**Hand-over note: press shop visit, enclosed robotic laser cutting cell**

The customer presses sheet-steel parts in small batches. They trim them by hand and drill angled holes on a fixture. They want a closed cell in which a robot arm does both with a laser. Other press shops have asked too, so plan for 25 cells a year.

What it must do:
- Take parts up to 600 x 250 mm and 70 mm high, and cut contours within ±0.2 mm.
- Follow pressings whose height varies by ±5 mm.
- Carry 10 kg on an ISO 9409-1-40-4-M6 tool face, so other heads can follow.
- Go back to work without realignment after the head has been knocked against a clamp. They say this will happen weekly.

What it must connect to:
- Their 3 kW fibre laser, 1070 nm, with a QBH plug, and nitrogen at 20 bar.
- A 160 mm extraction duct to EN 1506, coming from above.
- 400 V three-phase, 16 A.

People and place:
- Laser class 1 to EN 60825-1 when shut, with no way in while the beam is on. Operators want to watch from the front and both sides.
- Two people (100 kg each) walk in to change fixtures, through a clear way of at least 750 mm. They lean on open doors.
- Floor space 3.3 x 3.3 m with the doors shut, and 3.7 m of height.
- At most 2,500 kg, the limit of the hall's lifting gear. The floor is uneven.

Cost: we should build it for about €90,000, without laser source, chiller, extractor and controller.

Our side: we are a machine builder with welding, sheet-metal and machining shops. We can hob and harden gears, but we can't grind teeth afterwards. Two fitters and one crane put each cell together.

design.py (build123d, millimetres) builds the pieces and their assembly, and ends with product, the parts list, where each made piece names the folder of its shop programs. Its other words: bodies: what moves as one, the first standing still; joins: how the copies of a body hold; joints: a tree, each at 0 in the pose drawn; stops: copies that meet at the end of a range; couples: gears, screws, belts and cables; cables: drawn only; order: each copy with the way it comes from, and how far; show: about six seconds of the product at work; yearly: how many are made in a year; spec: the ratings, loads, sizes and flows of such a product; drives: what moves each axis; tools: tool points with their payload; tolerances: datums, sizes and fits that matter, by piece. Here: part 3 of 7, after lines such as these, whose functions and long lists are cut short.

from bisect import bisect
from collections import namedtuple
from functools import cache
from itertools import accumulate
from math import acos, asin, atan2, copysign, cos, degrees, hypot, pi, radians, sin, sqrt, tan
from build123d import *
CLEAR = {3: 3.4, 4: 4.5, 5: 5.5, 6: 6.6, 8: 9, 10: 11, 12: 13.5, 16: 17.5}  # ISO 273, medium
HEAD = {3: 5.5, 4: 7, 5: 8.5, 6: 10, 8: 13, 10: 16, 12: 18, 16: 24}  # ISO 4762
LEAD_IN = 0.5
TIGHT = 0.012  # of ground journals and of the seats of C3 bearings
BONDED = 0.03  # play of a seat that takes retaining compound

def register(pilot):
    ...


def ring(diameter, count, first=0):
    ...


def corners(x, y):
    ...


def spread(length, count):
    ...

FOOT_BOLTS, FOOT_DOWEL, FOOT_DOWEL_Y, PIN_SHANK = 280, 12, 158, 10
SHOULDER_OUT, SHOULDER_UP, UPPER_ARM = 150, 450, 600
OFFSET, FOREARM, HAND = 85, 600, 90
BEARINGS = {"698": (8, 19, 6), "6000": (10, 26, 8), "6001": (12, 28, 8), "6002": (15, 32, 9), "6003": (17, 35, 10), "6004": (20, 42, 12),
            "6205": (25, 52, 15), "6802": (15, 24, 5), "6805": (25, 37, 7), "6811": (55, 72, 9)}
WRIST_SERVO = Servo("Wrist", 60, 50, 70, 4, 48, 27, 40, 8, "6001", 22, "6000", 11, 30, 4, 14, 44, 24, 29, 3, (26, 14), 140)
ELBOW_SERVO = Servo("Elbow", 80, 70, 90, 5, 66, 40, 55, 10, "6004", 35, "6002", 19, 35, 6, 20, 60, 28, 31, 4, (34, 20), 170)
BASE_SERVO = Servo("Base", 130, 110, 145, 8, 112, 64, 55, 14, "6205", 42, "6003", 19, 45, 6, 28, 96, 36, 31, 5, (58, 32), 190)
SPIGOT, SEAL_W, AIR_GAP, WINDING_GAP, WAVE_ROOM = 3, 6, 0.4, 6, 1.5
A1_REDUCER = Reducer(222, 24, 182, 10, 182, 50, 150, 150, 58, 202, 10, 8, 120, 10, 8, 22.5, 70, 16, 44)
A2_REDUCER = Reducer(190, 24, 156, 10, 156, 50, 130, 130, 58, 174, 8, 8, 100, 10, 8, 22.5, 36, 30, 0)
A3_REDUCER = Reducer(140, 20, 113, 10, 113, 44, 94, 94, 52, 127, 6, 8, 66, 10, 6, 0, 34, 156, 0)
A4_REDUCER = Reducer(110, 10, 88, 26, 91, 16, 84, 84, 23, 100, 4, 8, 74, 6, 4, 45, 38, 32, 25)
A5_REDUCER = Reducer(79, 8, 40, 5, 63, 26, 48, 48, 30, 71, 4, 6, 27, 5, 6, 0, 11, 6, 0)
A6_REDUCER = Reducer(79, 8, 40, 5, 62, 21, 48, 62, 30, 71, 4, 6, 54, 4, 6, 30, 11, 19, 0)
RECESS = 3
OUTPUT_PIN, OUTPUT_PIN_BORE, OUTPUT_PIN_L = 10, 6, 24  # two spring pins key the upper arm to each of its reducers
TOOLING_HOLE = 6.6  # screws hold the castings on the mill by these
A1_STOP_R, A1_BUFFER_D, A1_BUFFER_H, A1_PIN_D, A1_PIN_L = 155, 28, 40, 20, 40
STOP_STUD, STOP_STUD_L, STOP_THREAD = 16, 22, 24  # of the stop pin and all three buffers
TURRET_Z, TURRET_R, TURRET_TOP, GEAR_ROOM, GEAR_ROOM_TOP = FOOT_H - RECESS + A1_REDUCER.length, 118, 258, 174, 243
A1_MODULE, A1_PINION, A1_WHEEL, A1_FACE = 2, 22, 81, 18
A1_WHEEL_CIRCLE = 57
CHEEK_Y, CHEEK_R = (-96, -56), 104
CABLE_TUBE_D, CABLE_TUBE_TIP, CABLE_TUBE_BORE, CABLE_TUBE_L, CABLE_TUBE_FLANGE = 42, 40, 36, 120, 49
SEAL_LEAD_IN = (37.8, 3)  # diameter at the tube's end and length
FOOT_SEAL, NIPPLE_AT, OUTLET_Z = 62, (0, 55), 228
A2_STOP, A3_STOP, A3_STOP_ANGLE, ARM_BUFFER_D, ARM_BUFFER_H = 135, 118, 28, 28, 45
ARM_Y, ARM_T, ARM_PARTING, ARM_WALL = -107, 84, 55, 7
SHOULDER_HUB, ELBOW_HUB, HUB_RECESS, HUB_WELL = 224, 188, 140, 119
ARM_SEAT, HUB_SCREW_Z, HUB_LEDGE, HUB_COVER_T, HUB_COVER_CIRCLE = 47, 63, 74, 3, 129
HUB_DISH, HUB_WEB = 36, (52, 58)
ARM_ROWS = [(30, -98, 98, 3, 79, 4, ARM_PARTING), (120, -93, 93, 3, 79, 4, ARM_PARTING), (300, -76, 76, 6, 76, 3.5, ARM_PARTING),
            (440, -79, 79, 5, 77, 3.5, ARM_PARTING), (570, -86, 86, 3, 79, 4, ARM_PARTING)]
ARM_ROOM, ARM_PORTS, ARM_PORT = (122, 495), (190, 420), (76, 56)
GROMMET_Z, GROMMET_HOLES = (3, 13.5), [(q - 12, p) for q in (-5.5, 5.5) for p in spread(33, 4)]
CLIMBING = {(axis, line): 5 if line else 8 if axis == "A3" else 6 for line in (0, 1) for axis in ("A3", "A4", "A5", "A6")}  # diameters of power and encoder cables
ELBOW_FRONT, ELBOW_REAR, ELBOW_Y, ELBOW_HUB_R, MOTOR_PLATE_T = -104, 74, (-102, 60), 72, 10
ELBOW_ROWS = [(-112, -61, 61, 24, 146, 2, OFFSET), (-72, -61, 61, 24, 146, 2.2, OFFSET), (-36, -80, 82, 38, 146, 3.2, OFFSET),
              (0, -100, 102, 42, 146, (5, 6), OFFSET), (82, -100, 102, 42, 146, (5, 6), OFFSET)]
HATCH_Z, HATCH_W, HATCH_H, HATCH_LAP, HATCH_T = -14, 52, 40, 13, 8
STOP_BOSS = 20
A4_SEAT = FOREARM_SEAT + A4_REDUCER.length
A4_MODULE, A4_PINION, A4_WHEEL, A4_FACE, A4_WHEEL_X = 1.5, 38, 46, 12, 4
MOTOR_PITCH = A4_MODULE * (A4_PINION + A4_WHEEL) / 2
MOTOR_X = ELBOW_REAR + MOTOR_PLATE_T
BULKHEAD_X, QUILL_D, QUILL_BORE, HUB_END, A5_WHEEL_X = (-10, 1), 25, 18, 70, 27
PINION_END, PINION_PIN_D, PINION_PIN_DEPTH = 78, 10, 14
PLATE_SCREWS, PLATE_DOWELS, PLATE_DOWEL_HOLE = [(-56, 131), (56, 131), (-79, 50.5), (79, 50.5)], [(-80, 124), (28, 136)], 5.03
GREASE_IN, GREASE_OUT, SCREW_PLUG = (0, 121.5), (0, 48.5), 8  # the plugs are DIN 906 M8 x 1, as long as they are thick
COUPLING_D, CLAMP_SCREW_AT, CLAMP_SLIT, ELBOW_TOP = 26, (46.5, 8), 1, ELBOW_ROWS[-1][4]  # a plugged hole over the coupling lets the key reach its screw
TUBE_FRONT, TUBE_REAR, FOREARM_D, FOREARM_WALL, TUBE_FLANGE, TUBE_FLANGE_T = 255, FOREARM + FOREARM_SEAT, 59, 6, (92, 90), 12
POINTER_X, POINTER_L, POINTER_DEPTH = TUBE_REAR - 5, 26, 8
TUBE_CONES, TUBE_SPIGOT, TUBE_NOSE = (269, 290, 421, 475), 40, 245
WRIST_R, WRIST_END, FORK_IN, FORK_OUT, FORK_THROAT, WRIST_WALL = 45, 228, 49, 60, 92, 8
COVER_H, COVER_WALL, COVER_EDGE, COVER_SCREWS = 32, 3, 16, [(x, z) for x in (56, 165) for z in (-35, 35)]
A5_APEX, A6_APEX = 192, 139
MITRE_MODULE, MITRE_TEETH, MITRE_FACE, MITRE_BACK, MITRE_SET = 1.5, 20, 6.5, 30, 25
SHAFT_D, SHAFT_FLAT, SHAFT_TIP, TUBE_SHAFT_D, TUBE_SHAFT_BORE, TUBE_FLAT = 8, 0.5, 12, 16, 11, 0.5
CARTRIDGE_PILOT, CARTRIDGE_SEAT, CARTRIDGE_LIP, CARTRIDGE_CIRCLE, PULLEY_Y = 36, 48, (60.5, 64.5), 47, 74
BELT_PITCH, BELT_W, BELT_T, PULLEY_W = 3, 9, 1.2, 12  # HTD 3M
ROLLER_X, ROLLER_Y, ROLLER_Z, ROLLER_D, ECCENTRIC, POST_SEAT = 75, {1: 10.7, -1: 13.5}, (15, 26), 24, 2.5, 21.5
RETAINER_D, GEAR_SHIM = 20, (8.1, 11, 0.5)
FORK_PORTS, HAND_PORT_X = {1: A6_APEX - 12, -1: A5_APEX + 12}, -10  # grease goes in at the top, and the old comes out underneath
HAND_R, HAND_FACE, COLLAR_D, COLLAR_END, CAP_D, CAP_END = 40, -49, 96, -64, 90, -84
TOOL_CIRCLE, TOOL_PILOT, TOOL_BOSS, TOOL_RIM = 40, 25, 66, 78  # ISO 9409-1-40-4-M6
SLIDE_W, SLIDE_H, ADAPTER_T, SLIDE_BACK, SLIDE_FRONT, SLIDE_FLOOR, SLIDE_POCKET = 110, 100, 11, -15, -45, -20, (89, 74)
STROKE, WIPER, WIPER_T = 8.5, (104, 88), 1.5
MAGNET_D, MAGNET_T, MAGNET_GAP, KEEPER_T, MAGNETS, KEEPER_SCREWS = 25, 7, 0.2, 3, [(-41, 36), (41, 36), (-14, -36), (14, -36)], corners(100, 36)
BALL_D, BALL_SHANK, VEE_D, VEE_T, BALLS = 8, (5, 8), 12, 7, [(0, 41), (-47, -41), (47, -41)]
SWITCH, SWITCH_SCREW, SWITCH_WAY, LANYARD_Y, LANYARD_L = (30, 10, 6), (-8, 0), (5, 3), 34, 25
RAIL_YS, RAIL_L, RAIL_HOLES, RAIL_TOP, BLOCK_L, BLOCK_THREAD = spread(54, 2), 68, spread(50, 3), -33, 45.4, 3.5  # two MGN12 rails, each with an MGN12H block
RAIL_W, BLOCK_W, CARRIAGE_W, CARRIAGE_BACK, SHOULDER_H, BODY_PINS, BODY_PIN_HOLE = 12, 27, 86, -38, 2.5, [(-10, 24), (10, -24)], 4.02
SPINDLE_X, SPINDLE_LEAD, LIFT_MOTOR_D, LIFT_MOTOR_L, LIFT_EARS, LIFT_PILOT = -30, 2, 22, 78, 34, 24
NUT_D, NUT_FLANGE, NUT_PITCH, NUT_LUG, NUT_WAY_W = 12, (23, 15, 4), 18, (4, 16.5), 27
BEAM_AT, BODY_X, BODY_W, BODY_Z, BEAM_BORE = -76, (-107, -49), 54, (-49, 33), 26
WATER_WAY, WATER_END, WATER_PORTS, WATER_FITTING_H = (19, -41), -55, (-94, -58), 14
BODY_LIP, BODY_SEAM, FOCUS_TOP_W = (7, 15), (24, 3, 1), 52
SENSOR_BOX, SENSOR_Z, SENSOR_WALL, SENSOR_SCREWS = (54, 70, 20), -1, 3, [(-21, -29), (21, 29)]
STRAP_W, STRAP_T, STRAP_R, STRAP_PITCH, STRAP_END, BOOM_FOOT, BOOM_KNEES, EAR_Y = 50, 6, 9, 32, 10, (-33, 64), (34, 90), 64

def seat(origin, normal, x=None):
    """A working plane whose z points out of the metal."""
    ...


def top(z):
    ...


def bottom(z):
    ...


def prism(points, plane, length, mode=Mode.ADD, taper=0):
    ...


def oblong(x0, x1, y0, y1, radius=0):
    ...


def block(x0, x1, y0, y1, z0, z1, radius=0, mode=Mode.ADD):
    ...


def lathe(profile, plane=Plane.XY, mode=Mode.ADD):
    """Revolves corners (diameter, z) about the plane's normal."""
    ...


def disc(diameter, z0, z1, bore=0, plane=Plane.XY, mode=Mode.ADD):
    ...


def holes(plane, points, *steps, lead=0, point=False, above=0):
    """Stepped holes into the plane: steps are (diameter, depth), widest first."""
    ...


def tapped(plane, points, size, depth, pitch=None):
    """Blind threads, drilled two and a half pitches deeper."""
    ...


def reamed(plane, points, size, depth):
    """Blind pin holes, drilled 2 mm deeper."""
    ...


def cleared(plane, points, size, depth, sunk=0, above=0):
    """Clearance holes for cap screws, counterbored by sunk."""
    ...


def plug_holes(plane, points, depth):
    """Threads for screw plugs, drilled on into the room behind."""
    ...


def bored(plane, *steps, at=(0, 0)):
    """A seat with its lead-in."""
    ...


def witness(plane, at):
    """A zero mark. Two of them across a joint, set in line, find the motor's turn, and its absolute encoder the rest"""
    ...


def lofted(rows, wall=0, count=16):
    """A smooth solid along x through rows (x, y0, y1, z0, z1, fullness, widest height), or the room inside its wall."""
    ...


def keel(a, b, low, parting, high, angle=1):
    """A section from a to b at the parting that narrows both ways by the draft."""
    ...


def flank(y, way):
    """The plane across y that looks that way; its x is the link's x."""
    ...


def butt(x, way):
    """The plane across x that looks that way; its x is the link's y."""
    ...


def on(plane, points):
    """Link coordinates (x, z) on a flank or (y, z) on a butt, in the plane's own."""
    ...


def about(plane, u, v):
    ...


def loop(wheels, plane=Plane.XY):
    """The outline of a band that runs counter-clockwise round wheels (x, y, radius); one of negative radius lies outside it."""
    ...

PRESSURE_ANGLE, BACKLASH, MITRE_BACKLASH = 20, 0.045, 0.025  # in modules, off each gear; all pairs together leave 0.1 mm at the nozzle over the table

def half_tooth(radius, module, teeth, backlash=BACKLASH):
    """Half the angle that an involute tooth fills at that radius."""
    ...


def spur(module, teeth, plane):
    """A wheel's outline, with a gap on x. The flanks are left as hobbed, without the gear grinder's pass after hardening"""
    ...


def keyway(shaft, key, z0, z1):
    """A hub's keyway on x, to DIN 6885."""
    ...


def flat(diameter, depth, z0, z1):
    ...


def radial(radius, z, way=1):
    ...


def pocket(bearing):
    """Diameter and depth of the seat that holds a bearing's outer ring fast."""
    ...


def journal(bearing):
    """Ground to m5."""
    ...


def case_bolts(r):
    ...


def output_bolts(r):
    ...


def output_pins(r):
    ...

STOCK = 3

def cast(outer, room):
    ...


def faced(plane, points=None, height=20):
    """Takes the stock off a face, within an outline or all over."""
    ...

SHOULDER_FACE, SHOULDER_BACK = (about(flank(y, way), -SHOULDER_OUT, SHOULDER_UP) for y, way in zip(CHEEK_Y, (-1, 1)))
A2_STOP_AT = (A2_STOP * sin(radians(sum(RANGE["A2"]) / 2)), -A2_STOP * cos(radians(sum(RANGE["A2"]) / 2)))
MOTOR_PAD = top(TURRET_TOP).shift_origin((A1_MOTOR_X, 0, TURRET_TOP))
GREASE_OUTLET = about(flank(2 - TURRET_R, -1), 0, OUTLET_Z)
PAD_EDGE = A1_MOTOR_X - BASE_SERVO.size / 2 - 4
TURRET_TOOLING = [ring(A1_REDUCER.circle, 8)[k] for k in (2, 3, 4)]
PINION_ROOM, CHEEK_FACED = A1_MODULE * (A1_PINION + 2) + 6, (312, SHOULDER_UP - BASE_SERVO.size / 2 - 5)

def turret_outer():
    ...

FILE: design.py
@cache
def turret_room():
    """The gear room, and the wedge under the cheek's nose."""
    low = TURRET_Z - STOCK
    with BuildPart() as room:
        lathe([(0, low - 35), (GEAR_ROOM + 5, low - 35), (GEAR_ROOM, GEAR_ROOM_TOP, 3), (0, GEAR_ROOM_TOP)])
        prism([(-300, low - 1), (-122, low - 1), (-124, TURRET_TOP, 60), (-300, SHOULDER_UP - 20)], flank(CHEEK_Y[1] + 20, -1), 90)
    return room.part


def make_turret():
    with BuildPart() as turret:
        cast(turret_outer(), turret_room())
        faced(bottom(TURRET_Z))
        faced(top(TURRET_TOP), oblong(PAD_EDGE, 190, -90, 90), 6)
        faced(flank(CHEEK_Y[0], -1), oblong(-300, 60, CHEEK_FACED[0], 600))
        faced(flank(CHEEK_Y[1], 1), on(flank(0, 1), [(-300, CHEEK_FACED[1]), (60, CHEEK_FACED[1]), (60, 600), (-300, 600)]))
        bored(bottom(TURRET_Z), (A1_REDUCER.pilot + 0.02, A1_REDUCER.pilot_l + 1))
        tapped(bottom(TURRET_Z), case_bolts(A1_REDUCER), A1_REDUCER.bolt, 20)
        tapped(bottom(TURRET_Z), [(A1_STOP_R, 0)], STOP_STUD, STOP_THREAD)
        holes(top(TURRET_TOP), TURRET_TOOLING, (TOOLING_HOLE, TURRET_TOP - TURRET_Z))
        bored(MOTOR_PAD, (BASE_SERVO.pilot + 0.02, SPIGOT + 1), (PINION_ROOM, TURRET_TOP - TURRET_Z - 6))
        tapped(MOTOR_PAD, ring(BASE_SERVO.circle, 4, 45), BASE_SERVO.bolt, 13)
        holes(top(TURRET_TOP + STOCK), [(0, 0)], (CABLE_TUBE_FLANGE + 1, STOCK))
        bored(top(TURRET_TOP), (CABLE_TUBE_D, 20))
        holes(top(TURRET_TOP + STOCK), [NIPPLE_AT], (14, STOCK), (6, TURRET_TOP + STOCK - GEAR_ROOM_TOP))
        holes(GREASE_OUTLET.offset(4), [(0, 0)], (14, 4), (6, 12), (5, TURRET_R + 4 - GEAR_ROOM / 2))
        bored(SHOULDER_FACE, (register(A2_REDUCER.pilot), A2_REDUCER.pilot_l + 1), (60, 45))
        tapped(SHOULDER_FACE, case_bolts(A2_REDUCER), A2_REDUCER.bolt, 18)
        tapped(SHOULDER_FACE, [A2_STOP_AT], STOP_STUD, STOP_THREAD)
        witness(SHOULDER_FACE, (0, -SHOULDER_HUB / 2 - 6))
        bored(SHOULDER_BACK, (register(BASE_SERVO.pilot), SPIGOT + 1))
        tapped(SHOULDER_BACK, ring(BASE_SERVO.circle, 4, 45), BASE_SERVO.bolt, 13)
    return turret.part


def make_stop_pin():
    with BuildPart() as pin:
        lathe([(0, -STOP_STUD_L), (STOP_STUD, -STOP_STUD_L, -1), (STOP_STUD, 0), (A1_PIN_D, 0), (A1_PIN_D, A1_PIN_L, -1), (0, A1_PIN_L)])
        prism(ring(9.2, 6), top(A1_PIN_L - 8), 8, Mode.SUBTRACT)
    return pin.part


def make_grease_nipple():
    with BuildPart() as nipple:
        lathe([(1.5, -5.5), (6, -5.5, -0.5), (6, 0), (5, 0), (5, 6), (6.5, 7.5, 1), (4, 10), (1.5, 10)])
        prism(ring(8, 6), top(0), 3)
        holes(top(10), [(0, 0)], (1.5, 16))
    return nipple.part


def make_relief_valve():
    """It lets out warm air and spent grease long before a lip seal would, and comes out for flushing; its spring and seat are left out"""
    with BuildPart() as valve:
        lathe([(0, -5.5), (6, -5.5, -0.5), (6, 0), (6.5, 0), (6.5, 8, 1), (0, 8)])
        prism(ring(8, 6), top(0), 4)
        holes(top(8), [(0, 0)], (3, 13.5))
    return valve.part


def make_diamond_pin():
    """Its head touches only across the line to the other pin."""
    with BuildPart() as pin:
        lathe([(0, -15), (PIN_SHANK + 0.02, -15, -0.6), (PIN_SHANK + 0.02, 0), (FOOT_DOWEL, 0), (FOOT_DOWEL, 10, -1), (0, 10)])
        for way in (-1, 1):
            prism([(0, 4 * way), (8, 0.5 * way), (8, 8 * way), (-8, 8 * way), (-8, 0.5 * way)], top(0), 10, Mode.SUBTRACT)
    return pin.part


def make_cable_tube():
    """Its tapered end opens the foot's lip seal, which then runs on a hard-anodised face."""
    end, taper = SEAL_LEAD_IN
    with BuildPart() as tube:
        lathe([(CABLE_TUBE_BORE, -CABLE_TUBE_L, -LEAD_IN), (end, -CABLE_TUBE_L), (CABLE_TUBE_TIP, taper - CABLE_TUBE_L), (CABLE_TUBE_TIP, -18), (CABLE_TUBE_D + 0.08, -15), (CABLE_TUBE_D + 0.08, 0),
               (CABLE_TUBE_FLANGE, 0), (CABLE_TUBE_FLANGE, 6, -LEAD_IN), (CABLE_TUBE_BORE, 6, -2)])
    return tube.part


def make_turret_wheel():
    with BuildPart() as wheel:
        extrude(spur(A1_MODULE, A1_WHEEL, top(-2)), A1_FACE, dir=(0, 0, 1))
        bored(bottom(-2), (A1_REDUCER.sleeve + 0.02, 2), (A1_REDUCER.hollow, A1_FACE))
        holes(top(A1_FACE - 2), [(0, 0)], (A1_WHEEL_CIRCLE + 13, 6))
        cleared(top(A1_FACE - 8), ring(A1_WHEEL_CIRCLE, 6), 5, A1_FACE)
    return wheel.part


def pinion(module, teeth, face, servo, hub, length, seat_l, screw, screw_z):
    """The hub runs up from the teeth and is keyed to a motor's shaft over its last part."""
    with BuildPart() as gear:
        extrude(spur(module, teeth, Plane.XY), face, dir=(0, 0, 1))
        lathe([(0, face), (hub, face), (hub, length, -LEAD_IN), (0, length)])
        bored(top(length), (servo.end, length))
        if seat_l < length:
            holes(bottom(0), [(0, 0)], (PINION_HOLLOW, length - seat_l))
        keyway(servo.end, servo.key, length - seat_l, length)
        holes(radial(hub / 2, screw_z, -1), [(0, 0)], (screw, hub / 2 - 2))
    return gear.part


PINION_SET, PINION_HOLLOW, A1_PINION_L, A1_PINION_HUB, A4_PINION_HUB, A4_PINION_SEAT = 7, 17, 35, 35, 24, 26
A4_PINION_L, A5_PINION_L = (PINION_END - x + 0.5 for x in (A4_WHEEL_X, A5_WHEEL_X))
WRIST_PINION_SET = PINION_END - HUB_END + PINION_SET

def make_turret_pinion():
    return pinion(A1_MODULE, A1_PINION, A1_FACE + 2, BASE_SERVO, A1_PINION_HUB, A1_PINION_L, A1_PINION_L, 5, A1_PINION_L - PINION_SET)


def wrist_pinion(length):
    return pinion(A4_MODULE, A4_PINION, A4_FACE + 1, WRIST_SERVO, A4_PINION_HUB, length, A4_PINION_SEAT, 4, length - WRIST_PINION_SET)


def make_roll_pinion():
    """It reaches far past the motor's shaft, so a bearing under its teeth carries it on a pin in the bulkhead."""
    with BuildPart() as gear:
        add(wrist_pinion(A4_PINION_L))
        bored(bottom(0), pocket("698"))
    return gear.part


def make_bend_pinion():
    return wrist_pinion(A5_PINION_L)


PINION_PIN_JOURNAL, PINION_PIN_ENDS = (PINION_END - A4_PINION_L - BULKHEAD_X[1] - 1, 13), (PINION_PIN_D + 0.03, BEARINGS["698"][0] - 0.02)


def make_pinion_pin():
    """z runs back from the bulkhead. The bearing slides over its point as the motor plate goes on."""
    (shoulder, tip), (shank, end) = PINION_PIN_JOURNAL, PINION_PIN_ENDS
    with BuildPart() as pin:
        lathe([(0, -PINION_PIN_DEPTH), (shank, -PINION_PIN_DEPTH, -LEAD_IN), (shank, shoulder), (end, shoulder), (end, tip, -1.5), (0, tip)])
    return pin.part


# ---------------------------------------------------------------- upper arm
HUBS = [(0, SHOULDER_HUB, A2_REDUCER), (UPPER_ARM, ELBOW_HUB, A3_REDUCER)]
HUB_COVER_SCREWS = ring(HUB_COVER_CIRCLE, 4, 45)


def hub_plane(x, z=0, way=1):
    return seat((x, 0, z), (0, 0, way))


@cache
def upper_arm_outer():
    with BuildPart() as body:
        add(lofted(ARM_ROWS))
        for x, d, r in HUBS:
            lathe([(0, 0), (d - 4, 0, 4), (d, ARM_PARTING), (d - 2.5, ARM_T, 12), (0, ARM_T)], hub_plane(x))
        for x, d, r in HUBS:
            cup, well = ARM_SEAT - RECESS, HUB_SCREW_Z + STOCK
            lathe([(0, -1), (r.flange + 11, -1), (r.flange + 7, 27, 3), (r.nose + 14, 28, 3), (r.nose + 10, cup, 3), (HUB_DISH + 2, cup), (HUB_DISH, HUB_WEB[0], 3), (0, HUB_WEB[0])], hub_plane(x), Mode.SUBTRACT)
            lathe([(0, ARM_T + 1), (HUB_WELL - 4, ARM_T + 1), (HUB_WELL - 6, well, 3), (HUB_DISH + 2, well), (HUB_DISH, HUB_WEB[1], 3), (0, HUB_WEB[1])], hub_plane(x), Mode.SUBTRACT)
    return body.part


@cache
def upper_arm_room():
    """The cable way, with its two ports in the inner face."""
    with BuildPart() as room:
        add(lofted(ARM_ROWS, ARM_WALL))
        prism(keel(*ARM_ROOM, -10, ARM_PARTING, ARM_T + 10, 2), flank(120, -1), 240, Mode.INTERSECT)
        for x in ARM_PORTS:
            prism(oblong(x - ARM_PORT[0] / 2, x + ARM_PORT[0] / 2, -ARM_PORT[1] / 2, ARM_PORT[1] / 2, 20), bottom(30), 60, taper=2)
    return room.part


def make_upper_arm():
    with BuildPart() as arm:
        cast(upper_arm_outer(), upper_arm_room())
        for x, _, r in HUBS:
            bored(hub_plane(x, ARM_SEAT - RECESS, -1), (register(r.out), RECESS))
            holes(hub_plane(x, ARM_T), [(0, 0)], (HUB_RECESS, ARM_T - HUB_LEDGE), (HUB_WELL, ARM_T - HUB_SCREW_Z))
            cleared(hub_plane(x, HUB_SCREW_Z), output_bolts(r), r.out_bolt, HUB_SCREW_Z - ARM_SEAT)
            holes(hub_plane(x, HUB_SCREW_Z), output_pins(r), (OUTPUT_PIN, HUB_SCREW_Z - ARM_SEAT))
            witness(hub_plane(x, ARM_T), (copysign(HUB_RECESS / 2 + 6, x - UPPER_ARM / 2), 0))
            tapped(hub_plane(x, HUB_LEDGE), HUB_COVER_SCREWS, 4, 9)
            holes(hub_plane(x, HUB_SCREW_Z), [(0, 0)], (TOOLING_HOLE, HUB_SCREW_Z - ARM_SEAT))
    return arm.part


def make_cable_grommet():
    (w, h), (a, b) = ARM_PORT, GROMMET_Z
    with BuildPart() as grommet:
        block(0.3 - w / 2, w / 2 - 0.3, 0.3 - h / 2, h / 2 - 0.3, a, b, 19.7)
        for z in (a - 2, b):
            block(-w / 2 - 2, w / 2 + 2, -h / 2 - 2, h / 2 + 2, z, z + 2, 22)
        for at, diameter in zip(GROMMET_HOLES, CLIMBING.values()):
            holes(top(b + 2), [at], (diameter, b - a + 4))
    return grommet.part


def make_hub_cover():
    with BuildPart() as cover:
        disc(HUB_RECESS - 1, 0, HUB_COVER_T)
        cleared(top(HUB_COVER_T), HUB_COVER_SCREWS, 4, HUB_COVER_T)
    return cover.part


# ---------------------------------------------------------------- elbow housing
ELBOW_FACE, ELBOW_BACK = flank(ELBOW_Y[0], -1), flank(ELBOW_Y[1], 1)
ELBOW_NOSE, ELBOW_TAIL, HATCH = about(butt(ELBOW_FRONT, -1), 0, OFFSET), butt(ELBOW_REAR, 1), about(butt(ELBOW_FRONT, -1), 0, HATCH_Z)
HATCH_SCREWS = corners(HATCH_W + HATCH_LAP, HATCH_H + HATCH_LAP)
A3_STOP_AT = (-A3_STOP * sin(radians(A3_STOP_ANGLE)), A3_STOP * cos(radians(A3_STOP_ANGLE)))
BULKHEAD_TOOLING = ring(56, 4, 45)
BOOM_SEAT, BOOM_ROOM = about(flank(BOOM_FOOT[1], 1), BOOM_FOOT[0] - STRAP_END, OFFSET), oblong(-45, STRAP_END + 4, -STRAP_W / 2 - 4, STRAP_W / 2 + 4, 9)
A4_AXIS, ELBOW_PAD = about(butt(0, 1), 0, OFFSET), ELBOW_SERVO.size / 2 + 1.5


@cache
def elbow_outer():
    r, high = ELBOW_HUB_R, OFFSET + 24
    with BuildPart() as body:
        prism([(-r - 3, OFFSET), (-r, -r, r - 2), (r, -r, r - 2), (r + 3, OFFSET), (r + 2, high, 18), (-r - 2, high, 18)], flank(100, -1), 220)
        x, z = A3_STOP_AT
        prism(keel(x - STOP_BOSS, x + STOP_BOSS, OFFSET - STOP_BOSS, OFFSET, z + STOP_BOSS), flank(-50, -1), 70)
        prism(keel(ELBOW_Y[0] - 5.5, ELBOW_Y[1] + 5.5, -r - 1, OFFSET, z + STOP_BOSS + 1), butt(-200, 1), 400, Mode.INTERSECT)
        low, half = HATCH_Z - HATCH_H / 2 - HATCH_LAP - 3, HATCH_W / 2 + HATCH_LAP + 6
        prism([(-half, OFFSET), (3 - half, low, 8), (half - 3, low, 8), (half, OFFSET)], butt(ELBOW_FRONT - 8, 1), 80)
        add(lofted(ELBOW_ROWS))
        prism(keel(ELBOW_FRONT - 5, ELBOW_REAR + 4, -r - 5, OFFSET, 160), flank(150, -1), 300, Mode.INTERSECT)
    return body.part


def gear_room(x):
    """Round the roll wheel and its pinion."""
    return loop([(0, 0, 40), (MOTOR_PITCH, 0, 33)], A4_AXIS.offset(x))


@cache
def elbow_room():
    """One core runs along the roll axis, the other across the hub, up behind the reducer's seat and out through the hatch."""
    with BuildPart() as room:
        lathe([(0, ELBOW_FRONT - 35), (82, ELBOW_FRONT - 35), (82, -56), (76, -56), (76, BULKHEAD_X[0], 4), (26, BULKHEAD_X[0]), (26, 10), (0, 10)], A4_AXIS)
        extrude(gear_room(BULKHEAD_X[1]), ELBOW_REAR + 35, dir=(1, 0, 0))
        extrude(loop([(0, 0, 39), (MOTOR_PITCH, 0, 33)], seat((A5_WHEEL_X - 7, 0, OFFSET), (1, 0, 0), (0, -1, 0))), ELBOW_REAR + 16, dir=(1, 0, 0))
        prism([(-62, 33, 6), (-59, -59, 55), (59, -59, 55), (62, 33, 6)], flank(ELBOW_Y[1] - 15, -1), ELBOW_Y[1] - ELBOW_Y[0] - 35)
        prism(oblong(-55, -10, 10, OFFSET, 10), flank(-51, -1), -51 - ELBOW_Y[0] - 20)
        disc(60, ELBOW_Y[0] - 5.5, ELBOW_Y[1] + 5.5, plane=flank(0, 1))
        prism(oblong(-HATCH_W / 2, HATCH_W / 2, -HATCH_H / 2, HATCH_H / 2, 10), HATCH.offset(5), -60)
    return room.part


def make_elbow_housing():
    with BuildPart() as housing:
        cast(elbow_outer(), elbow_room())
        faced(ELBOW_FACE)
        faced(ELBOW_NOSE)
        faced(ELBOW_TAIL)
        faced(ELBOW_BACK, on(ELBOW_BACK, [(-90, -90), (90, -90), (90, ELBOW_PAD), (-90, ELBOW_PAD)]), 50)
        bored(ELBOW_FACE, (A3_REDUCER.pilot + 0.02, A3_REDUCER.pilot_l + 1))
        tapped(ELBOW_FACE, case_bolts(A3_REDUCER), A3_REDUCER.bolt, 13)
        tapped(ELBOW_FACE, [A3_STOP_AT], STOP_STUD, STOP_THREAD)
        witness(ELBOW_FACE, (0, ELBOW_HUB / 2 + 6))
        witness(ELBOW_NOSE, (0, -A4_REDUCER.flange / 2 - 3))
        bored(ELBOW_BACK, (ELBOW_SERVO.pilot + 0.02, 16))
        tapped(ELBOW_BACK, ring(ELBOW_SERVO.circle, 4, 45), ELBOW_SERVO.bolt, 10)
        faced(BOOM_SEAT, BOOM_ROOM, 40)
        tapped(BOOM_SEAT, HOLDER_SCREWS, 6, 13)
        holes(ELBOW_NOSE, [(0, 0)], (A4_REDUCER.flange + 1, A4_SEAT - ELBOW_FRONT))
        bored(ELBOW_NOSE.offset(ELBOW_FRONT - A4_SEAT), (A4_REDUCER.pilot + 0.02, A4_REDUCER.pilot_l + 2))
        tapped(ELBOW_NOSE.offset(ELBOW_FRONT - A4_SEAT), case_bolts(A4_REDUCER), A4_REDUCER.bolt, 10)
        tapped(HATCH, HATCH_SCREWS, 4, 9)
        bored(A4_AXIS.offset(BULKHEAD_X[1]), pocket("6805"), (32, 12))
        holes(A4_AXIS.offset(BULKHEAD_X[1]), BULKHEAD_TOOLING, (SCREW_PLUG, BULKHEAD_X[1] - BULKHEAD_X[0]))
        reamed(A4_AXIS.offset(BULKHEAD_X[1]), [(MOTOR_PITCH, 0)], PINION_PIN_D, PINION_PIN_DEPTH)
        plug_holes(top(ELBOW_TOP), [CLAMP_SCREW_AT], ELBOW_TOP - OFFSET - 30)
        tapped(ELBOW_TAIL, PLATE_SCREWS, 5, 12)
        reamed(ELBOW_TAIL, PLATE_DOWELS, 5, 8)
    return housing.part


def make_elbow_hatch():
    with BuildPart() as hatch:
        block(-HATCH_W / 2 - HATCH_LAP, HATCH_W / 2 + HATCH_LAP, -HATCH_H / 2 - HATCH_LAP, HATCH_H / 2 + HATCH_LAP, 0, HATCH_T, 6.5)
        cleared(top(HATCH_T), HATCH_SCREWS, 4, HATCH_T, 4.5)
    return hatch.part


WRIST_MOTORS = {"A4": MOTOR_PITCH, "A5": -MOTOR_PITCH, "A6": 0}


def make_motor_plate():
    """It closes the grease room of both spur pairs."""
    with BuildPart() as plate:
        prism([(-100, 40, 12), (100, 40, 12), (100, 142, 34), (-100, 142, 34)], Plane.XY, MOTOR_PLATE_T)
        for y in WRIST_MOTORS.values():
            bored(top(MOTOR_PLATE_T), (WRIST_SERVO.pilot + 0.02, MOTOR_PLATE_T), at=(y, OFFSET))
            holes(top(MOTOR_PLATE_T), [(y + u, OFFSET + v) for u, v in ring(WRIST_SERVO.circle, 4, 45)], (WRIST_SERVO.bolt, MOTOR_PLATE_T))
        cleared(top(MOTOR_PLATE_T), PLATE_SCREWS, 5, MOTOR_PLATE_T)
        holes(top(MOTOR_PLATE_T), PLATE_DOWELS, (PLATE_DOWEL_HOLE, MOTOR_PLATE_T))
        holes(top(MOTOR_PLATE_T), [GREASE_IN, GREASE_OUT], (6, MOTOR_PLATE_T))
    return plate.part


# ---------------------------------------------------------------- the three concentric shafts: z runs back along the roll axis from the A3 axis
QUILL_TIP = A4_SEAT + 2
TUBE_SHAFT_ENDS = (A5_APEX + 22 - FOREARM, A5_WHEEL_X + A4_FACE)
INNER_SHAFT_ENDS = (A6_APEX - MITRE_BACK - BEARINGS["698"][2] - FOREARM, MOTOR_X - WRIST_SERVO.end_l - 2)
TUBE_BEARINGS = (TUBE_NOSE - FOREARM, A4_WHEEL_X + A4_FACE - BEARINGS["6802"][2])
BUSH_L, COUPLING_X = 12, (A5_WHEEL_X + A4_FACE + 2, HUB_END)
CLAMP_SEAT = seat((3, -CLAMP_SCREW_AT[1], CLAMP_SCREW_AT[0]), (1, 0, 0))
CROSS_SHAFT_ENDS = (SHAFT_TIP, PULLEY_Y + PULLEY_W + 0.5)
INNER_FLATS = [(INNER_SHAFT_ENDS[0] + 7, INNER_SHAFT_ENDS[0] + 17)]
CROSS_FLATS = [(MITRE_SET - 6, MITRE_SET + 4), (PULLEY_Y + 1.5, CROSS_SHAFT_ENDS[1] + 2)]


def make_roll_wheel():
    """The wheel and its quill are one piece; the flat drives the A4 reducer."""
    seat_z, back = BULKHEAD_X[1], A4_WHEEL_X + A4_FACE
    with BuildPart() as wheel:
        extrude(spur(A4_MODULE, A4_WHEEL, top(A4_WHEEL_X)), A4_FACE, dir=(0, 0, 1))
        lathe([(0, QUILL_TIP), (QUILL_D + TIGHT, QUILL_TIP, -LEAD_IN), (QUILL_D + TIGHT, seat_z), (QUILL_D + 3.5, seat_z), (QUILL_D + 3.5, A4_WHEEL_X), (0, A4_WHEEL_X)])
        bored(top(back), pocket("6802"), (20.5, 7), (QUILL_BORE, back - QUILL_TIP))
        flat(QUILL_D, 1, QUILL_TIP, A4_SEAT + A4_REDUCER.back + 2)
    return wheel.part


BEND_BORE = BEARINGS["6802"][0] + 2 * BONDED
BEND_FLAT = BEND_BORE / 2 - TUBE_FLAT


def make_bend_wheel():
    """It drives the tube shaft by its flat, bonded, and stands against the shaft's rear bearing."""
    a, b = A4_WHEEL_X + A4_FACE, A5_WHEEL_X + A4_FACE
    with BuildPart() as wheel:
        extrude(spur(A4_MODULE, A4_WHEEL, top(A5_WHEEL_X)), A4_FACE, dir=(0, 0, 1))
        lathe([(0, a), (17.8, a), (17.8, a + 1), (24, a + 1, -LEAD_IN), (24, A5_WHEEL_X), (0, A5_WHEEL_X)])
        holes(top(b), [(0, 0)], (BEND_BORE, b - a))
        block(BEND_FLAT, BEND_FLAT + 1, -3.5, 3.5, a, b)
    return wheel.part


def make_tube_shaft():
    (a, b), end = TUBE_SHAFT_ENDS, journal("6802")
    front, rear = TUBE_BEARINGS[0] + BEARINGS["6802"][2], TUBE_BEARINGS[1]
    with BuildPart() as shaft:
        lathe([(TUBE_SHAFT_BORE, a), (end, a, -0.4), (end, front), (TUBE_SHAFT_D, front), (TUBE_SHAFT_D, rear), (end, rear), (end, b, -0.4), (TUBE_SHAFT_BORE, b)])
        bored(bottom(a), (12, BUSH_L))
        bored(top(b), (12, BUSH_L))
        flat(end, TUBE_FLAT, a + BUSH_L + 2, TUBE_BEARINGS[0] - 2)
        flat(end, TUBE_FLAT, A4_WHEEL_X + A4_FACE, b)
    return shaft.part


def make_shaft_bush():
    with BuildPart() as bush:
        lathe([(SHAFT_D + 0.03, 0), (12.04, 0, -0.3), (12.04, BUSH_L, -0.3), (SHAFT_D + 0.03, BUSH_L)])
    return bush.part


def plain_shaft(a, b, *flats):
    with BuildPart() as shaft:
        lathe([(0, a), (SHAFT_D - BONDED, a, -LEAD_IN), (SHAFT_D - BONDED, b, -LEAD_IN), (0, b)])
        for span in flats:
            flat(SHAFT_D, SHAFT_FLAT, *span)
    return shaft.part


def make_inner_shaft():
    return plain_shaft(*INNER_SHAFT_ENDS, *INNER_FLATS)


def make_cross_shaft():
    return plain_shaft(*CROSS_SHAFT_ENDS, *CROSS_FLATS)


def make_coupling():
    """Its slit hub clamps the inner shaft, and the other is keyed to the motor's; the bellows is drawn as a plain sleeve"""
    (a, b), r = COUPLING_X, COUPLING_D / 2
    hub = INNER_SHAFT_ENDS[1]
    with BuildPart() as coupling:
        lathe([(SHAFT_D - BONDED, a), (COUPLING_D, a, -0.5), (COUPLING_D, hub), (22, hub), (22, hub + 5), (COUPLING_D, hub + 5), (COUPLING_D, b, -0.5), (WRIST_SERVO.end, b),
               (WRIST_SERVO.end, hub + 5), (20, hub + 5), (20, hub), (SHAFT_D - BONDED, hub)])
        block(-CLAMP_SLIT / 2, CLAMP_SLIT / 2, -r, 0, a, hub, mode=Mode.SUBTRACT)
        holes(CLAMP_SEAT.offset(r), [(0, 0)], (HEAD[3] + 0.5, r), (CLEAR[3], r + CLAMP_SEAT.origin.X), (3, 2 * r + 3))
        keyway(WRIST_SERVO.end, WRIST_SERVO.key, hub + 5, b)
        holes(radial(r, b - PINION_SET, -1), [(0, 0)], (4, r - 2))
    return coupling.part


def make_mitre_gear(back=MITRE_BACK - GEAR_SHIM[2], hub=20, bore=SHAFT_D, screw_z=MITRE_SET):
    """A straight mitre gear with its apex at the origin and a tooth on x."""
    m, cone = MITRE_MODULE, MITRE_MODULE * MITRE_TEETH * sqrt(0.5)
    spot = lambda height, scale=1: (2 * (cone + height) * sqrt(0.5) * scale, (cone - height) * sqrt(0.5) * scale)
    inner, virtual = 1 - MITRE_FACE / cone, MITRE_TEETH * sqrt(2)
    with BuildPart() as gear:
        lathe([(0, spot(-1.6 * m, inner)[1]), spot(-1.6 * m, inner), spot(m, inner), spot(m), spot(-2 * m), (hub, spot(-2 * m)[1]), (hub, back - 0.5), (bore + 2.5, back - 0.5), (bore + 2.5, back), (0, back)])
        flank_points = [(cone + h, (cone + h) * (pi / virtual - half_tooth(cone + h, m, virtual, MITRE_BACKLASH))) for h in (-1.25 * m, -0.6 * m, 0, 0.6 * m, 1.3 * m)]
        gap = [Vector(r * sqrt(0.5), way * w, (2 * cone - r) * sqrt(0.5)) for way, part in ((1, flank_points), (-1, flank_points[::-1])) for r, w in part]
        with PolarLocations(0, MITRE_TEETH, 180 / MITRE_TEETH):
            add(Solid.make_loft([Wire.make_polygon([p * scale for p in gap]) for scale in (inner - 0.08, 1.03)], ruled=True), mode=Mode.SUBTRACT)
        holes(top(back), [(0, 0)], *([(bore, back - 22), (SHAFT_D + 2, back)] if bore > SHAFT_D else [(bore, back)]))
        holes(radial(hub / 2, screw_z), [(0, 0)], (4, hub / 2 - 2))
    return gear.part


TUBE_GEAR = (TUBE_NOSE - A5_APEX, 25, BEARINGS["6802"][0], TUBE_NOSE - A5_APEX - 9)


def belt_radius(teeth):
    """Of a pulley's tips, on which the belt lies between its teeth."""
    return teeth * BELT_PITCH / pi / 2 - 0.38


def toothed(teeth, z0, z1):
    disc(2 * belt_radius(teeth), z0, z1)
    holes(top(z1), ring(2 * belt_radius(teeth) - 0.5, teeth), (1.8, z1 - z0))


def make_wrist_pulley(teeth):
    with BuildPart() as pulley:
        toothed(teeth, 1.5, PULLEY_W + 0.5)
        disc(SHAFT_D + 3, 0, 0.5)
        disc(2 * belt_radius(teeth) + 4, 0.5, 1.5)
        holes(top(PULLEY_W + 0.5), [(0, 0)], (SHAFT_D, PULLEY_W + 1))
        holes(radial(belt_radius(teeth), PULLEY_W / 2 + 0.5), [(0, 0)], (4, belt_radius(teeth) - 2))
    return pulley.part


PULLEYS = {"wrist": 30, "hand": 27}


def make_belt(first_teeth, second_teeth, distance, *rollers):
    """A roller at that y presses on its back; its teeth are left out"""
    wheels = [(0, 0, belt_radius(first_teeth)), (distance, 0, belt_radius(second_teeth)), *[(ROLLER_X, y, -ROLLER_D / 2 - BELT_T) for y in rollers]]
    with BuildPart() as belt:
        extrude(loop([(x, y, r + BELT_T) for x, y, r in wheels]), BELT_W, dir=(0, 0, 1))
        extrude(loop(wheels), BELT_W, dir=(0, 0, 1), mode=Mode.SUBTRACT)
    return belt.part


# ---------------------------------------------------------------- forearm tube: from the wrist centre
ROLL_AXIS = butt(0, 1)
FLANGE_SCREWS = output_bolts(A4_REDUCER)
SCREW_SEATS = (TUBE_FRONT + TUBE_FLANGE_T, TUBE_REAR - TUBE_FLANGE_T)
SLOT_FLOOR = A4_REDUCER.out_circle / 2 - 5.5
SLOT_PLANES = [seat((0, SLOT_FLOOR * y, SLOT_FLOOR * z), (0, y, z)) for y, z in ((0, 1), (0, -1), (1, 0), (-1, 0))]
SCREW_SLOTS = [oblong(SCREW_SEATS[0], SCREW_SEATS[0] + 36, -8.5, 8.5, 3.2), oblong(SCREW_SEATS[1] - 64, SCREW_SEATS[1], -8.5, 8.5, 3.2)]
POINTER = seat(Vector(POINTER_X, 0, 0) + Vector(0, 1, 1).normalized() * TUBE_FLANGE[1] / 2, (0, 1, 1))


@cache
def forearm_outer():
    (a, b, c, d), (front, rear), end = TUBE_CONES, TUBE_FLANGE, TUBE_REAR + RECESS + STOCK
    with BuildPart() as body:
        lathe([(0, TUBE_NOSE), (front, TUBE_NOSE), (front, a, 6), (FOREARM_D, b, 30), (FOREARM_D, c, 110), (rear, d, 20), (rear, end + 1), (0, end + 1)], ROLL_AXIS)
        prism(keel(TUBE_FRONT - STOCK - 1, end, -front, 0, front, 1.2), flank(front, -1), 2 * front, Mode.INTERSECT)
        disc(TUBE_SPIGOT + 6, TUBE_NOSE - STOCK - 2, TUBE_FRONT, plane=ROLL_AXIS)
        prism(keel(TUBE_NOSE - STOCK - 0.5, end + 5, -front, 0, front, 1.2), flank(front, -1), 2 * front, Mode.INTERSECT)
    return body.part


@cache
def forearm_room():
    bore = FOREARM_D - 2 * FOREARM_WALL
    with BuildPart() as room:
        lathe([(0, TUBE_NOSE - 35), (17, TUBE_NOSE - 35), (17, TUBE_FRONT + 8), (bore, TUBE_FRONT + 18, 8), (bore, TUBE_REAR - 16, 8), (30, TUBE_REAR - 8), (30, TUBE_REAR + 35), (0, TUBE_REAR + 35)], ROLL_AXIS)
    return room.part


def make_forearm_tube():
    """It is fitted an eighth of a turn round, with the pin that marks A4's zero on top."""
    with BuildPart() as tube:
        cast(forearm_outer(), forearm_room())
        for x, tip, way in ((TUBE_FRONT, TUBE_NOSE, -1), (TUBE_REAR, TUBE_REAR + RECESS, 1)):
            high = abs(tip - x)
            lathe([(0, high), (TUBE_SPIGOT - 0.03, high, -LEAD_IN), (TUBE_SPIGOT - 0.03, 0), (120, 0), (120, 20), (0, 20)], butt(x, way), Mode.SUBTRACT)
            cleared(butt(x, way), ring(A4_REDUCER.out_circle, 4), 6, TUBE_FLANGE_T + 1)
        holes(POINTER, [(0, 0)], (4, TUBE_FLANGE[1] / 2))
        bored(butt(TUBE_NOSE, -1), pocket("6802"), (21, 22))
        for plane in SLOT_PLANES:
            for slot in SCREW_SLOTS:
                prism(slot, plane, 20, Mode.SUBTRACT)
    return tube.part


# ---------------------------------------------------------------- wrist fork, its covers and the gear cartridges
CARTRIDGES = {"A5": (A5_APEX, 1), "A6": (A6_APEX, -1)}
CARTRIDGE_SCREWS = ring(CARTRIDGE_CIRCLE, 4, 45)


def wrist_profile(plane, inset=0):
    """Round about the bend axis, with rounded rear corners."""
    with BuildSketch(plane) as sketch:
        with Locations((WRIST_END / 2 - inset / 2, 0)):
            Rectangle(WRIST_END - inset, 2 * (WRIST_R - inset))
        fillet(sketch.vertices().group_by(Axis.X)[-1], 20 - inset)
        Circle(WRIST_R - inset)
    return sketch.sketch


@cache
def fork_outer():
    out, high = FORK_OUT + STOCK + 0.5, WRIST_R + 1
    with BuildPart() as body:
        extrude(wrist_profile(flank(0, -1)), out + 1, both=True)
        prism(keel(-out, out, -high, 0, high), butt(-60, 1), 400, Mode.INTERSECT)
        for way in (-1, 1):
            prism(oblong(-80, FORK_THROAT - STOCK, STOCK - FORK_IN, FORK_IN - STOCK, 9), seat((0, 0, way * high), (0, 0, -way)), high, Mode.SUBTRACT, 1)
        with BuildPart(mode=Mode.PRIVATE) as neck:
            sections = [(WRIST_END - 22, 2 * FORK_OUT - 2, 2 * WRIST_R - 2, 20), (WRIST_END, 2 * FORK_OUT - 6, 2 * WRIST_R - 3, 30), (TUBE_FRONT - 8, 2 * WRIST_R - 2, 2 * WRIST_R - 2, 43)]
            for x, w, h, r in sections:
                with BuildSketch(butt(x, 1)):
                    RectangleRounded(w, h, r)
            loft(ruled=True)
        add(neck.part)
        lathe([(0, TUBE_FRONT - 22), (TUBE_FLANGE[0] - 10, TUBE_FRONT - 22), (TUBE_FLANGE[0], TUBE_FRONT - 12, 6), (TUBE_FLANGE[0], TUBE_FRONT + 5), (0, TUBE_FRONT + 5)], ROLL_AXIS)
        prism(keel(-80, TUBE_FRONT + STOCK + 0.5, -60, 0, 60, 1.2), flank(80, -1), 160, Mode.INTERSECT)
    return body.part


@cache
def fork_room():
    wide, high = FORK_OUT - WRIST_WALL, WRIST_R - WRIST_WALL
    with BuildPart() as room:
        prism([(-wide, 0), (1 - wide, -high, 22), (wide - 1, -high, 22), (wide, 0), (wide - 1, high, 22), (1 - wide, high, 22)], butt(A6_APEX - MITRE_BACK, 1), WRIST_END - 6 - A6_APEX + MITRE_BACK)
        for x, way in CARTRIDGES.values():
            disc(68, MITRE_BACK + 3, FORK_OUT, plane=about(flank(0, way), x, 0), mode=Mode.SUBTRACT)
            disc(30, 0, FORK_OUT + 30, plane=about(flank(0, way), x, 0))
        disc(TUBE_SPIGOT - 4, WRIST_END - 20, TUBE_FRONT + 35, plane=ROLL_AXIS)
    return room.part


def make_wrist_fork():
    with BuildPart() as fork:
        cast(fork_outer(), fork_room())
        faced(butt(TUBE_FRONT, 1))
        prism(oblong(-80, FORK_THROAT, -FORK_IN, FORK_IN, 11), top(-60), 120, Mode.SUBTRACT)
        for way, bore in ((1, A5_REDUCER.nose + 0.02), (-1, BEARINGS["6811"][1] - TIGHT)):
            faced(flank(way * FORK_OUT, way))
            bored(flank(way * FORK_OUT, way), (bore, FORK_OUT - FORK_IN))
            tapped(flank(way * FORK_OUT, way), [p for p in COVER_SCREWS if p[0] > FORK_THROAT], 4, 9)
            holes(flank(way * FORK_OUT, way), [p for p in COVER_SCREWS if p[0] < FORK_THROAT], (4, FORK_OUT - FORK_IN))
            holes(flank(way * FORK_OUT, way), [(ROLLER_X - ECCENTRIC, ROLLER_Y[way])], (5, FORK_OUT - FORK_IN))
        holes(flank(FORK_OUT, 1), case_bolts(A5_REDUCER), (A5_REDUCER.bolt, FORK_OUT - FORK_IN))
        for x, way in CARTRIDGES.values():
            holes(about(flank(way * FORK_OUT, way), x, 0), [(0, 0)], (BEARINGS["6811"][0] + 1, FORK_OUT - CARTRIDGE_SEAT))
            floor = about(flank(way * CARTRIDGE_SEAT, way), x, 0)
            bored(floor, (CARTRIDGE_PILOT + 0.02, CARTRIDGE_SEAT - MITRE_BACK))
            tapped(floor, CARTRIDGE_SCREWS, 4, 9.5)
        witness(top(WRIST_R), (0, (FORK_IN + FORK_OUT) / 2))
        for way, x in FORK_PORTS.items():
            plug_holes(hub_plane(x, way * WRIST_R, way), [(0, 0)], WRIST_WALL + 1)
        bored(butt(TUBE_FRONT, 1), (TUBE_SPIGOT, TUBE_FRONT - TUBE_NOSE + 1))
        tapped(butt(TUBE_FRONT, 1), FLANGE_SCREWS, 6, 14)
        holes(butt(FORK_THROAT, -1), [(0, 0)], (RETAINER_D, 7.5), (RETAINER_D - 1, 10.5), (pocket("698")[0], A6_APEX - MITRE_BACK - FORK_THROAT))
    return fork.part


RETAINER_L = A6_APEX - MITRE_BACK - BEARINGS["698"][2] - FORK_THROAT


def make_bearing_retainer():
    """It takes the mitre gears' thrust off the inner shaft's bearing, and shuts the gear room."""
    with BuildPart() as screw:
        lathe([(0, 0), (RETAINER_D, 0), (RETAINER_D, -6, -0.6), (18, -6), (18, -RETAINER_L), (15, -RETAINER_L), (15, 1 - RETAINER_L), (0, 1 - RETAINER_L)])
        prism(ring(9.2, 6), top(-5), 5, Mode.SUBTRACT)
    return screw.part


def make_tensioner_post():
    """Turning it about its screw, which lies off its centre, sets the belt's tension."""
    with BuildPart() as post:
        lathe([(0, 0), (19, 0), (19, ROLLER_Z[0] - 0.3), (16, ROLLER_Z[0] - 0.3), (16, ROLLER_Z[1] + 0.3), (19, ROLLER_Z[1] + 0.3), (19, ROLLER_Z[1] + 1.5), (0, ROLLER_Z[1] + 1.5)])
        holes(top(ROLLER_Z[1] + 1.5), [(-ECCENTRIC, 0)], (9, ROLLER_Z[1] + 1.5 - POST_SEAT), (CLEAR[5], ROLLER_Z[1] + 1.5))
    return post.part


def make_tensioner_roller():
    with BuildPart() as roller:
        disc(ROLLER_D, *ROLLER_Z, 16.1)
        for z in (ROLLER_Z[0], ROLLER_Z[1] - 0.7):
            disc(ROLLER_D + 4, z, z + 0.7, 16.1)
    return roller.part


def make_wrist_cover():
    with BuildPart() as cover:
        extrude(wrist_profile(Plane.XY), COVER_H)
        fillet(cover.edges().group_by(Axis.Z)[-1], COVER_EDGE)
        with BuildPart(mode=Mode.SUBTRACT) as room:
            extrude(wrist_profile(Plane.XY, COVER_WALL), COVER_H - COVER_WALL)
            fillet(room.edges().group_by(Axis.Z)[-1], COVER_EDGE - COVER_WALL)
            holes(top(COVER_H), COVER_SCREWS, (15, COVER_H))
        cleared(top(COVER_H), COVER_SCREWS, 4, COVER_H, COVER_H - 8)
    return cover.part


def make_gear_cartridge():
    """It carries a cross shaft on two bearings; the one in the hand is also the bend axis' trunnion."""
    body, (lip, back) = BEARINGS["6811"][0] + TIGHT, CARTRIDGE_LIP
    with BuildPart() as cartridge:
        lathe([(0, MITRE_BACK), (CARTRIDGE_PILOT - 0.02, MITRE_BACK, -LEAD_IN), (CARTRIDGE_PILOT - 0.02, CARTRIDGE_SEAT), (body, CARTRIDGE_SEAT, -LEAD_IN), (body, lip), (body + 4, lip), (body + 4, back, -LEAD_IN),
               (27, back), (27, PULLEY_Y, -LEAD_IN), (0, PULLEY_Y)])
        bored(bottom(MITRE_BACK), pocket("698"), (15, PULLEY_Y))
        bored(top(PULLEY_Y), pocket("698"))
        cleared(top(back), CARTRIDGE_SCREWS, 4, back - CARTRIDGE_SEAT)
    return cartridge.part


# ---------------------------------------------------------------- hand
A5_SEAT = FORK_OUT + A5_REDUCER.flange_t
A5_OUTPUT_Y, HAND_NOSE, HAND_WALL = A5_SEAT - A5_REDUCER.length, butt(HAND_FACE, -1), 8
CAP_SEAT, TOOL_SEAT = A6_REDUCER.flange_t + 4, HAND + HAND_FACE - A6_REDUCER.length

TOOL_SCREWS, TOOL_DOWEL = ring(TOOL_CIRCLE, 4, 45), (TOOL_CIRCLE / 2, 0)


def make_hand():
    with BuildPart() as hand:
        with BuildSketch(flank(0, -1)) as profile:
            with BuildLine():
                heel = CenterArc((0, 0), HAND_R, -90, 180)
                Polyline(heel @ 1, (HAND_FACE + 10, HAND_R), (HAND_FACE + 10, -HAND_R), heel @ 0)
            make_face()
        extrude(profile.sketch, CARTRIDGE_SEAT, both=True)
        disc(A6_REDUCER.flange, 0, -10, plane=HAND_NOSE)
        holes(flank(CARTRIDGE_SEAT, 1), [(0, 0)], (A5_REDUCER.nose + 2, CARTRIDGE_SEAT - A5_OUTPUT_Y - 2))
        bored(flank(A5_OUTPUT_Y + 2, 1), (A5_REDUCER.out + 0.02, 2))
        cleared(flank(A5_OUTPUT_Y, 1), output_bolts(A5_REDUCER), A5_REDUCER.out_bolt, HAND_WALL + 1)
        bored(flank(-CARTRIDGE_SEAT, -1), (CARTRIDGE_PILOT + 0.02, CARTRIDGE_SEAT + A5_OUTPUT_Y - HAND_WALL))
        tapped(flank(-CARTRIDGE_SEAT, -1), CARTRIDGE_SCREWS, 4, 9.5)
        witness(top(HAND_R), (0, CARTRIDGE_SEAT - 5))
        for way in (1, -1):
            plug_holes(hub_plane(HAND_PORT_X, way * HAND_R, way), [(0, 0)], HAND_R - 10)
        bored(HAND_NOSE, (A6_REDUCER.pilot + 0.02, 8), (34, -HAND_FACE - 4))
        tapped(HAND_NOSE, case_bolts(A6_REDUCER), A6_REDUCER.bolt, 9.5)
    return hand.part


def make_wrist_cap():
    """z runs forward from the hand's face; the A6 reducer's screws hold it."""
    collar, length, bore = HAND_FACE - COLLAR_END, HAND_FACE - CAP_END, A6_REDUCER.flange + 0.1
    with BuildPart() as cap:
        lathe([(bore, -3, -LEAD_IN), (COLLAR_D, -3, -2), (COLLAR_D, collar - 3), (CAP_D, collar), (CAP_D, length, -3), (bore + 1, length), (bore + 1, CAP_SEAT),
               (A6_REDUCER.nose + 1, CAP_SEAT), (A6_REDUCER.nose + 1, A6_REDUCER.flange_t), (bore, A6_REDUCER.flange_t)])
        cleared(top(CAP_SEAT), case_bolts(A6_REDUCER), A6_REDUCER.bolt, 4)
        witness(flank(-CAP_D / 2, -1), (0, length - 8))
    return cap.part


def make_tool_flange():
    """ISO 9409-1-40-4-M6: four M6 on 40, a 6 H7 pin hole and a 25 H7 pilot."""
    with BuildPart() as flange:
        lathe([(0, -2), (TOOL_RIM, -2, -LEAD_IN), (TOOL_RIM, 5, -LEAD_IN), (TOOL_BOSS, 5), (TOOL_BOSS, TOOL_SEAT, -LEAD_IN), (0, TOOL_SEAT)])
        bored(bottom(-2), (A6_REDUCER.out + 0.02, 2))
        bored(top(TOOL_SEAT), (TOOL_PILOT, 6))
        holes(top(TOOL_SEAT), TOOL_SCREWS, (6, TOOL_SEAT))
        holes(top(TOOL_SEAT), [TOOL_DOWEL], (6, TOOL_SEAT))
        cleared(top(TOOL_SEAT), output_bolts(A6_REDUCER), A6_REDUCER.out_bolt, TOOL_SEAT, 5)
    return flange.part


# ================================================================ cutting head
ADAPTER_FACE, SLIDE_FACE, BODY_BACK, BODY_FRONT = butt(-ADAPTER_T, -1), butt(SLIDE_FRONT, -1), butt(BODY_X[1], 1), butt(BODY_X[0], -1)
SLIDE_REAR, KEEPER_FACE, CARRIAGE_FACE = butt(SLIDE_BACK, 1), butt(SLIDE_BACK + KEEPER_T, 1), butt(BODY_X[1], -1)
SLIDE_OUTLINE, POCKET_OUTLINE = [(y, z, 4) for y, z in corners(SLIDE_W, SLIDE_H)], [(y, z, 5.5) for y, z in corners(*SLIDE_POCKET)]
MAGNET_SEAT = butt(SLIDE_BACK + KEEPER_T + MAGNET_GAP + MAGNET_T, -1)
SWITCH_POCKET = [(y, z, 2.5) for y, z in corners(SWITCH[0] + 1, SWITCH[1] + 1)]
SWITCH_GROOVE = oblong(0, EAR_Y + STRAP_END + 5, -SWITCH_WAY[0] / 2, SWITCH_WAY[0] / 2, 2.3)
STRAP_ROW, LANYARD_XS, LANYARD_SEAT = spread(STRAP_PITCH, 2), (-ADAPTER_T / 2, SPINDLE_X), seat((0, LANYARD_Y, -SLIDE_H / 2), (0, 0, -1))
RAIL_SCREWS, RAIL_PINS = [(y, z) for y in RAIL_YS for z in RAIL_HOLES], [(RAIL_YS[1] + RAIL_W / 2 + 1.5, z) for z in RAIL_HOLES[::2]]
BLOCK_SCREWS = [(rail_y + y, z) for rail_y in RAIL_YS for y, z in corners(20, 20)]
LIFT_SCREWS, NUT_SCREWS = ([(SPINDLE_X, y) for y in spread(pitch, 2)] for pitch in (LIFT_EARS, NUT_PITCH))
CARRIAGE_H, SHIELD_BACK = SLIDE_POCKET[1] - 2 * STROKE, SLIDE_FRONT - WIPER_T
NUT_WAYS = [oblong(-NUT_WAY_W / 2, NUT_WAY_W / 2, *span, 2.3) for span in ((-CARRIAGE_H / 2 - 6, NUT_LUG[0]), (NUT_LUG[1], CARRIAGE_H / 2 + 6))]
LUG_OUTLINE, SHOULDER_OUTLINE = oblong(-NUT_FLANGE[0] / 2 - 1, NUT_FLANGE[0] / 2 + 1, *NUT_LUG, 1), oblong(RAIL_YS[1] + BLOCK_W / 2, CARRIAGE_W / 2, -16, 16, 1)
SENSOR_FACE = about(flank(BODY_W / 2, 1), sum(BODY_X) / 2, SENSOR_Z)
WATER_SEATS = [about(flank(BODY_W / 2, 1), x, WATER_WAY[1]) for x in WATER_PORTS]
MIRROR_BOX_SEAT, PERISCOPE_SET = -122, -99
BODY_NEAR, SEAM_GROOVE = about(flank(-BODY_W / 2, -1), 0, BODY_SEAM[0]), oblong(BODY_X[0] - 3, BODY_X[1] + 3, -BODY_SEAM[1] / 2, BODY_SEAM[1] / 2, 1.4)


def beam_plane(z, way=1):
    return seat((BEAM_AT, 0, z), (0, 0, way))


def make_adapter_plate():
    """Four magnets draw the slide's three balls into its vees. A push of about 100 N on the nozzle tips the head off them and opens the switch,
    at under half the moment that the guide blocks bear; put back, the head stands where it stood."""
    w, h, ear = SLIDE_W / 2, SLIDE_H / 2, STRAP_W / 2
    side = [(-w, h, 4), (w, h, 4), (w, ear, 7), (EAR_Y + STRAP_END, ear, 4)]
    with BuildPart() as plate:
        prism(side + [(y, -z, r) for y, z, r in side[::-1]], butt(0, -1), ADAPTER_T)
        lathe([(0, 0), (TOOL_PILOT - 0.03, 0), (TOOL_PILOT - 0.03, 4, -LEAD_IN), (0, 4)], butt(0, 1))
        cleared(ADAPTER_FACE, TOOL_SCREWS, 6, ADAPTER_T, 6.5)
        holes(ADAPTER_FACE, [TOOL_DOWEL], (6.03, ADAPTER_T))
        holes(ADAPTER_FACE, on(ADAPTER_FACE, MAGNETS), (MAGNET_D + 0.5, ADAPTER_T + MAGNET_SEAT.origin.X), (CLEAR[4], ADAPTER_T))
        holes(ADAPTER_FACE, on(ADAPTER_FACE, BALLS), (VEE_D + BONDED, VEE_T))
        prism(SWITCH_POCKET, ADAPTER_FACE, -SWITCH[2], Mode.SUBTRACT)
        prism(SWITCH_GROOVE, ADAPTER_FACE, -SWITCH_WAY[1], Mode.SUBTRACT)
        holes(ADAPTER_FACE, [SWITCH_SCREW], (3, ADAPTER_T + 4))
        holes(ADAPTER_FACE, [(EAR_Y, z) for z in STRAP_ROW], (6, ADAPTER_T))
        tapped(LANYARD_SEAT, [(LANYARD_XS[0], 0)], 4, 10)
        witness(top(h), (-2, 0))
    return plate.part


def make_pot_magnet():
    with BuildPart() as magnet:
        disc(MAGNET_D, 0, MAGNET_T, 4)
    return magnet.part


def make_vee_seat():
    """z runs out from the adapter's face; the groove runs along x."""
    apex = -SLIDE_BACK - KEEPER_T - ADAPTER_T - BALL_D / 2 * sqrt(2)
    with BuildPart() as vee:
        lathe([(0, -VEE_T), (VEE_D, -VEE_T, -LEAD_IN), (VEE_D, 0), (0, 0)])
        prism([(0, apex), (1 - apex, 1), (apex - 1, 1)], butt(-VEE_D, 1), 2 * VEE_D, Mode.SUBTRACT)
    return vee.part
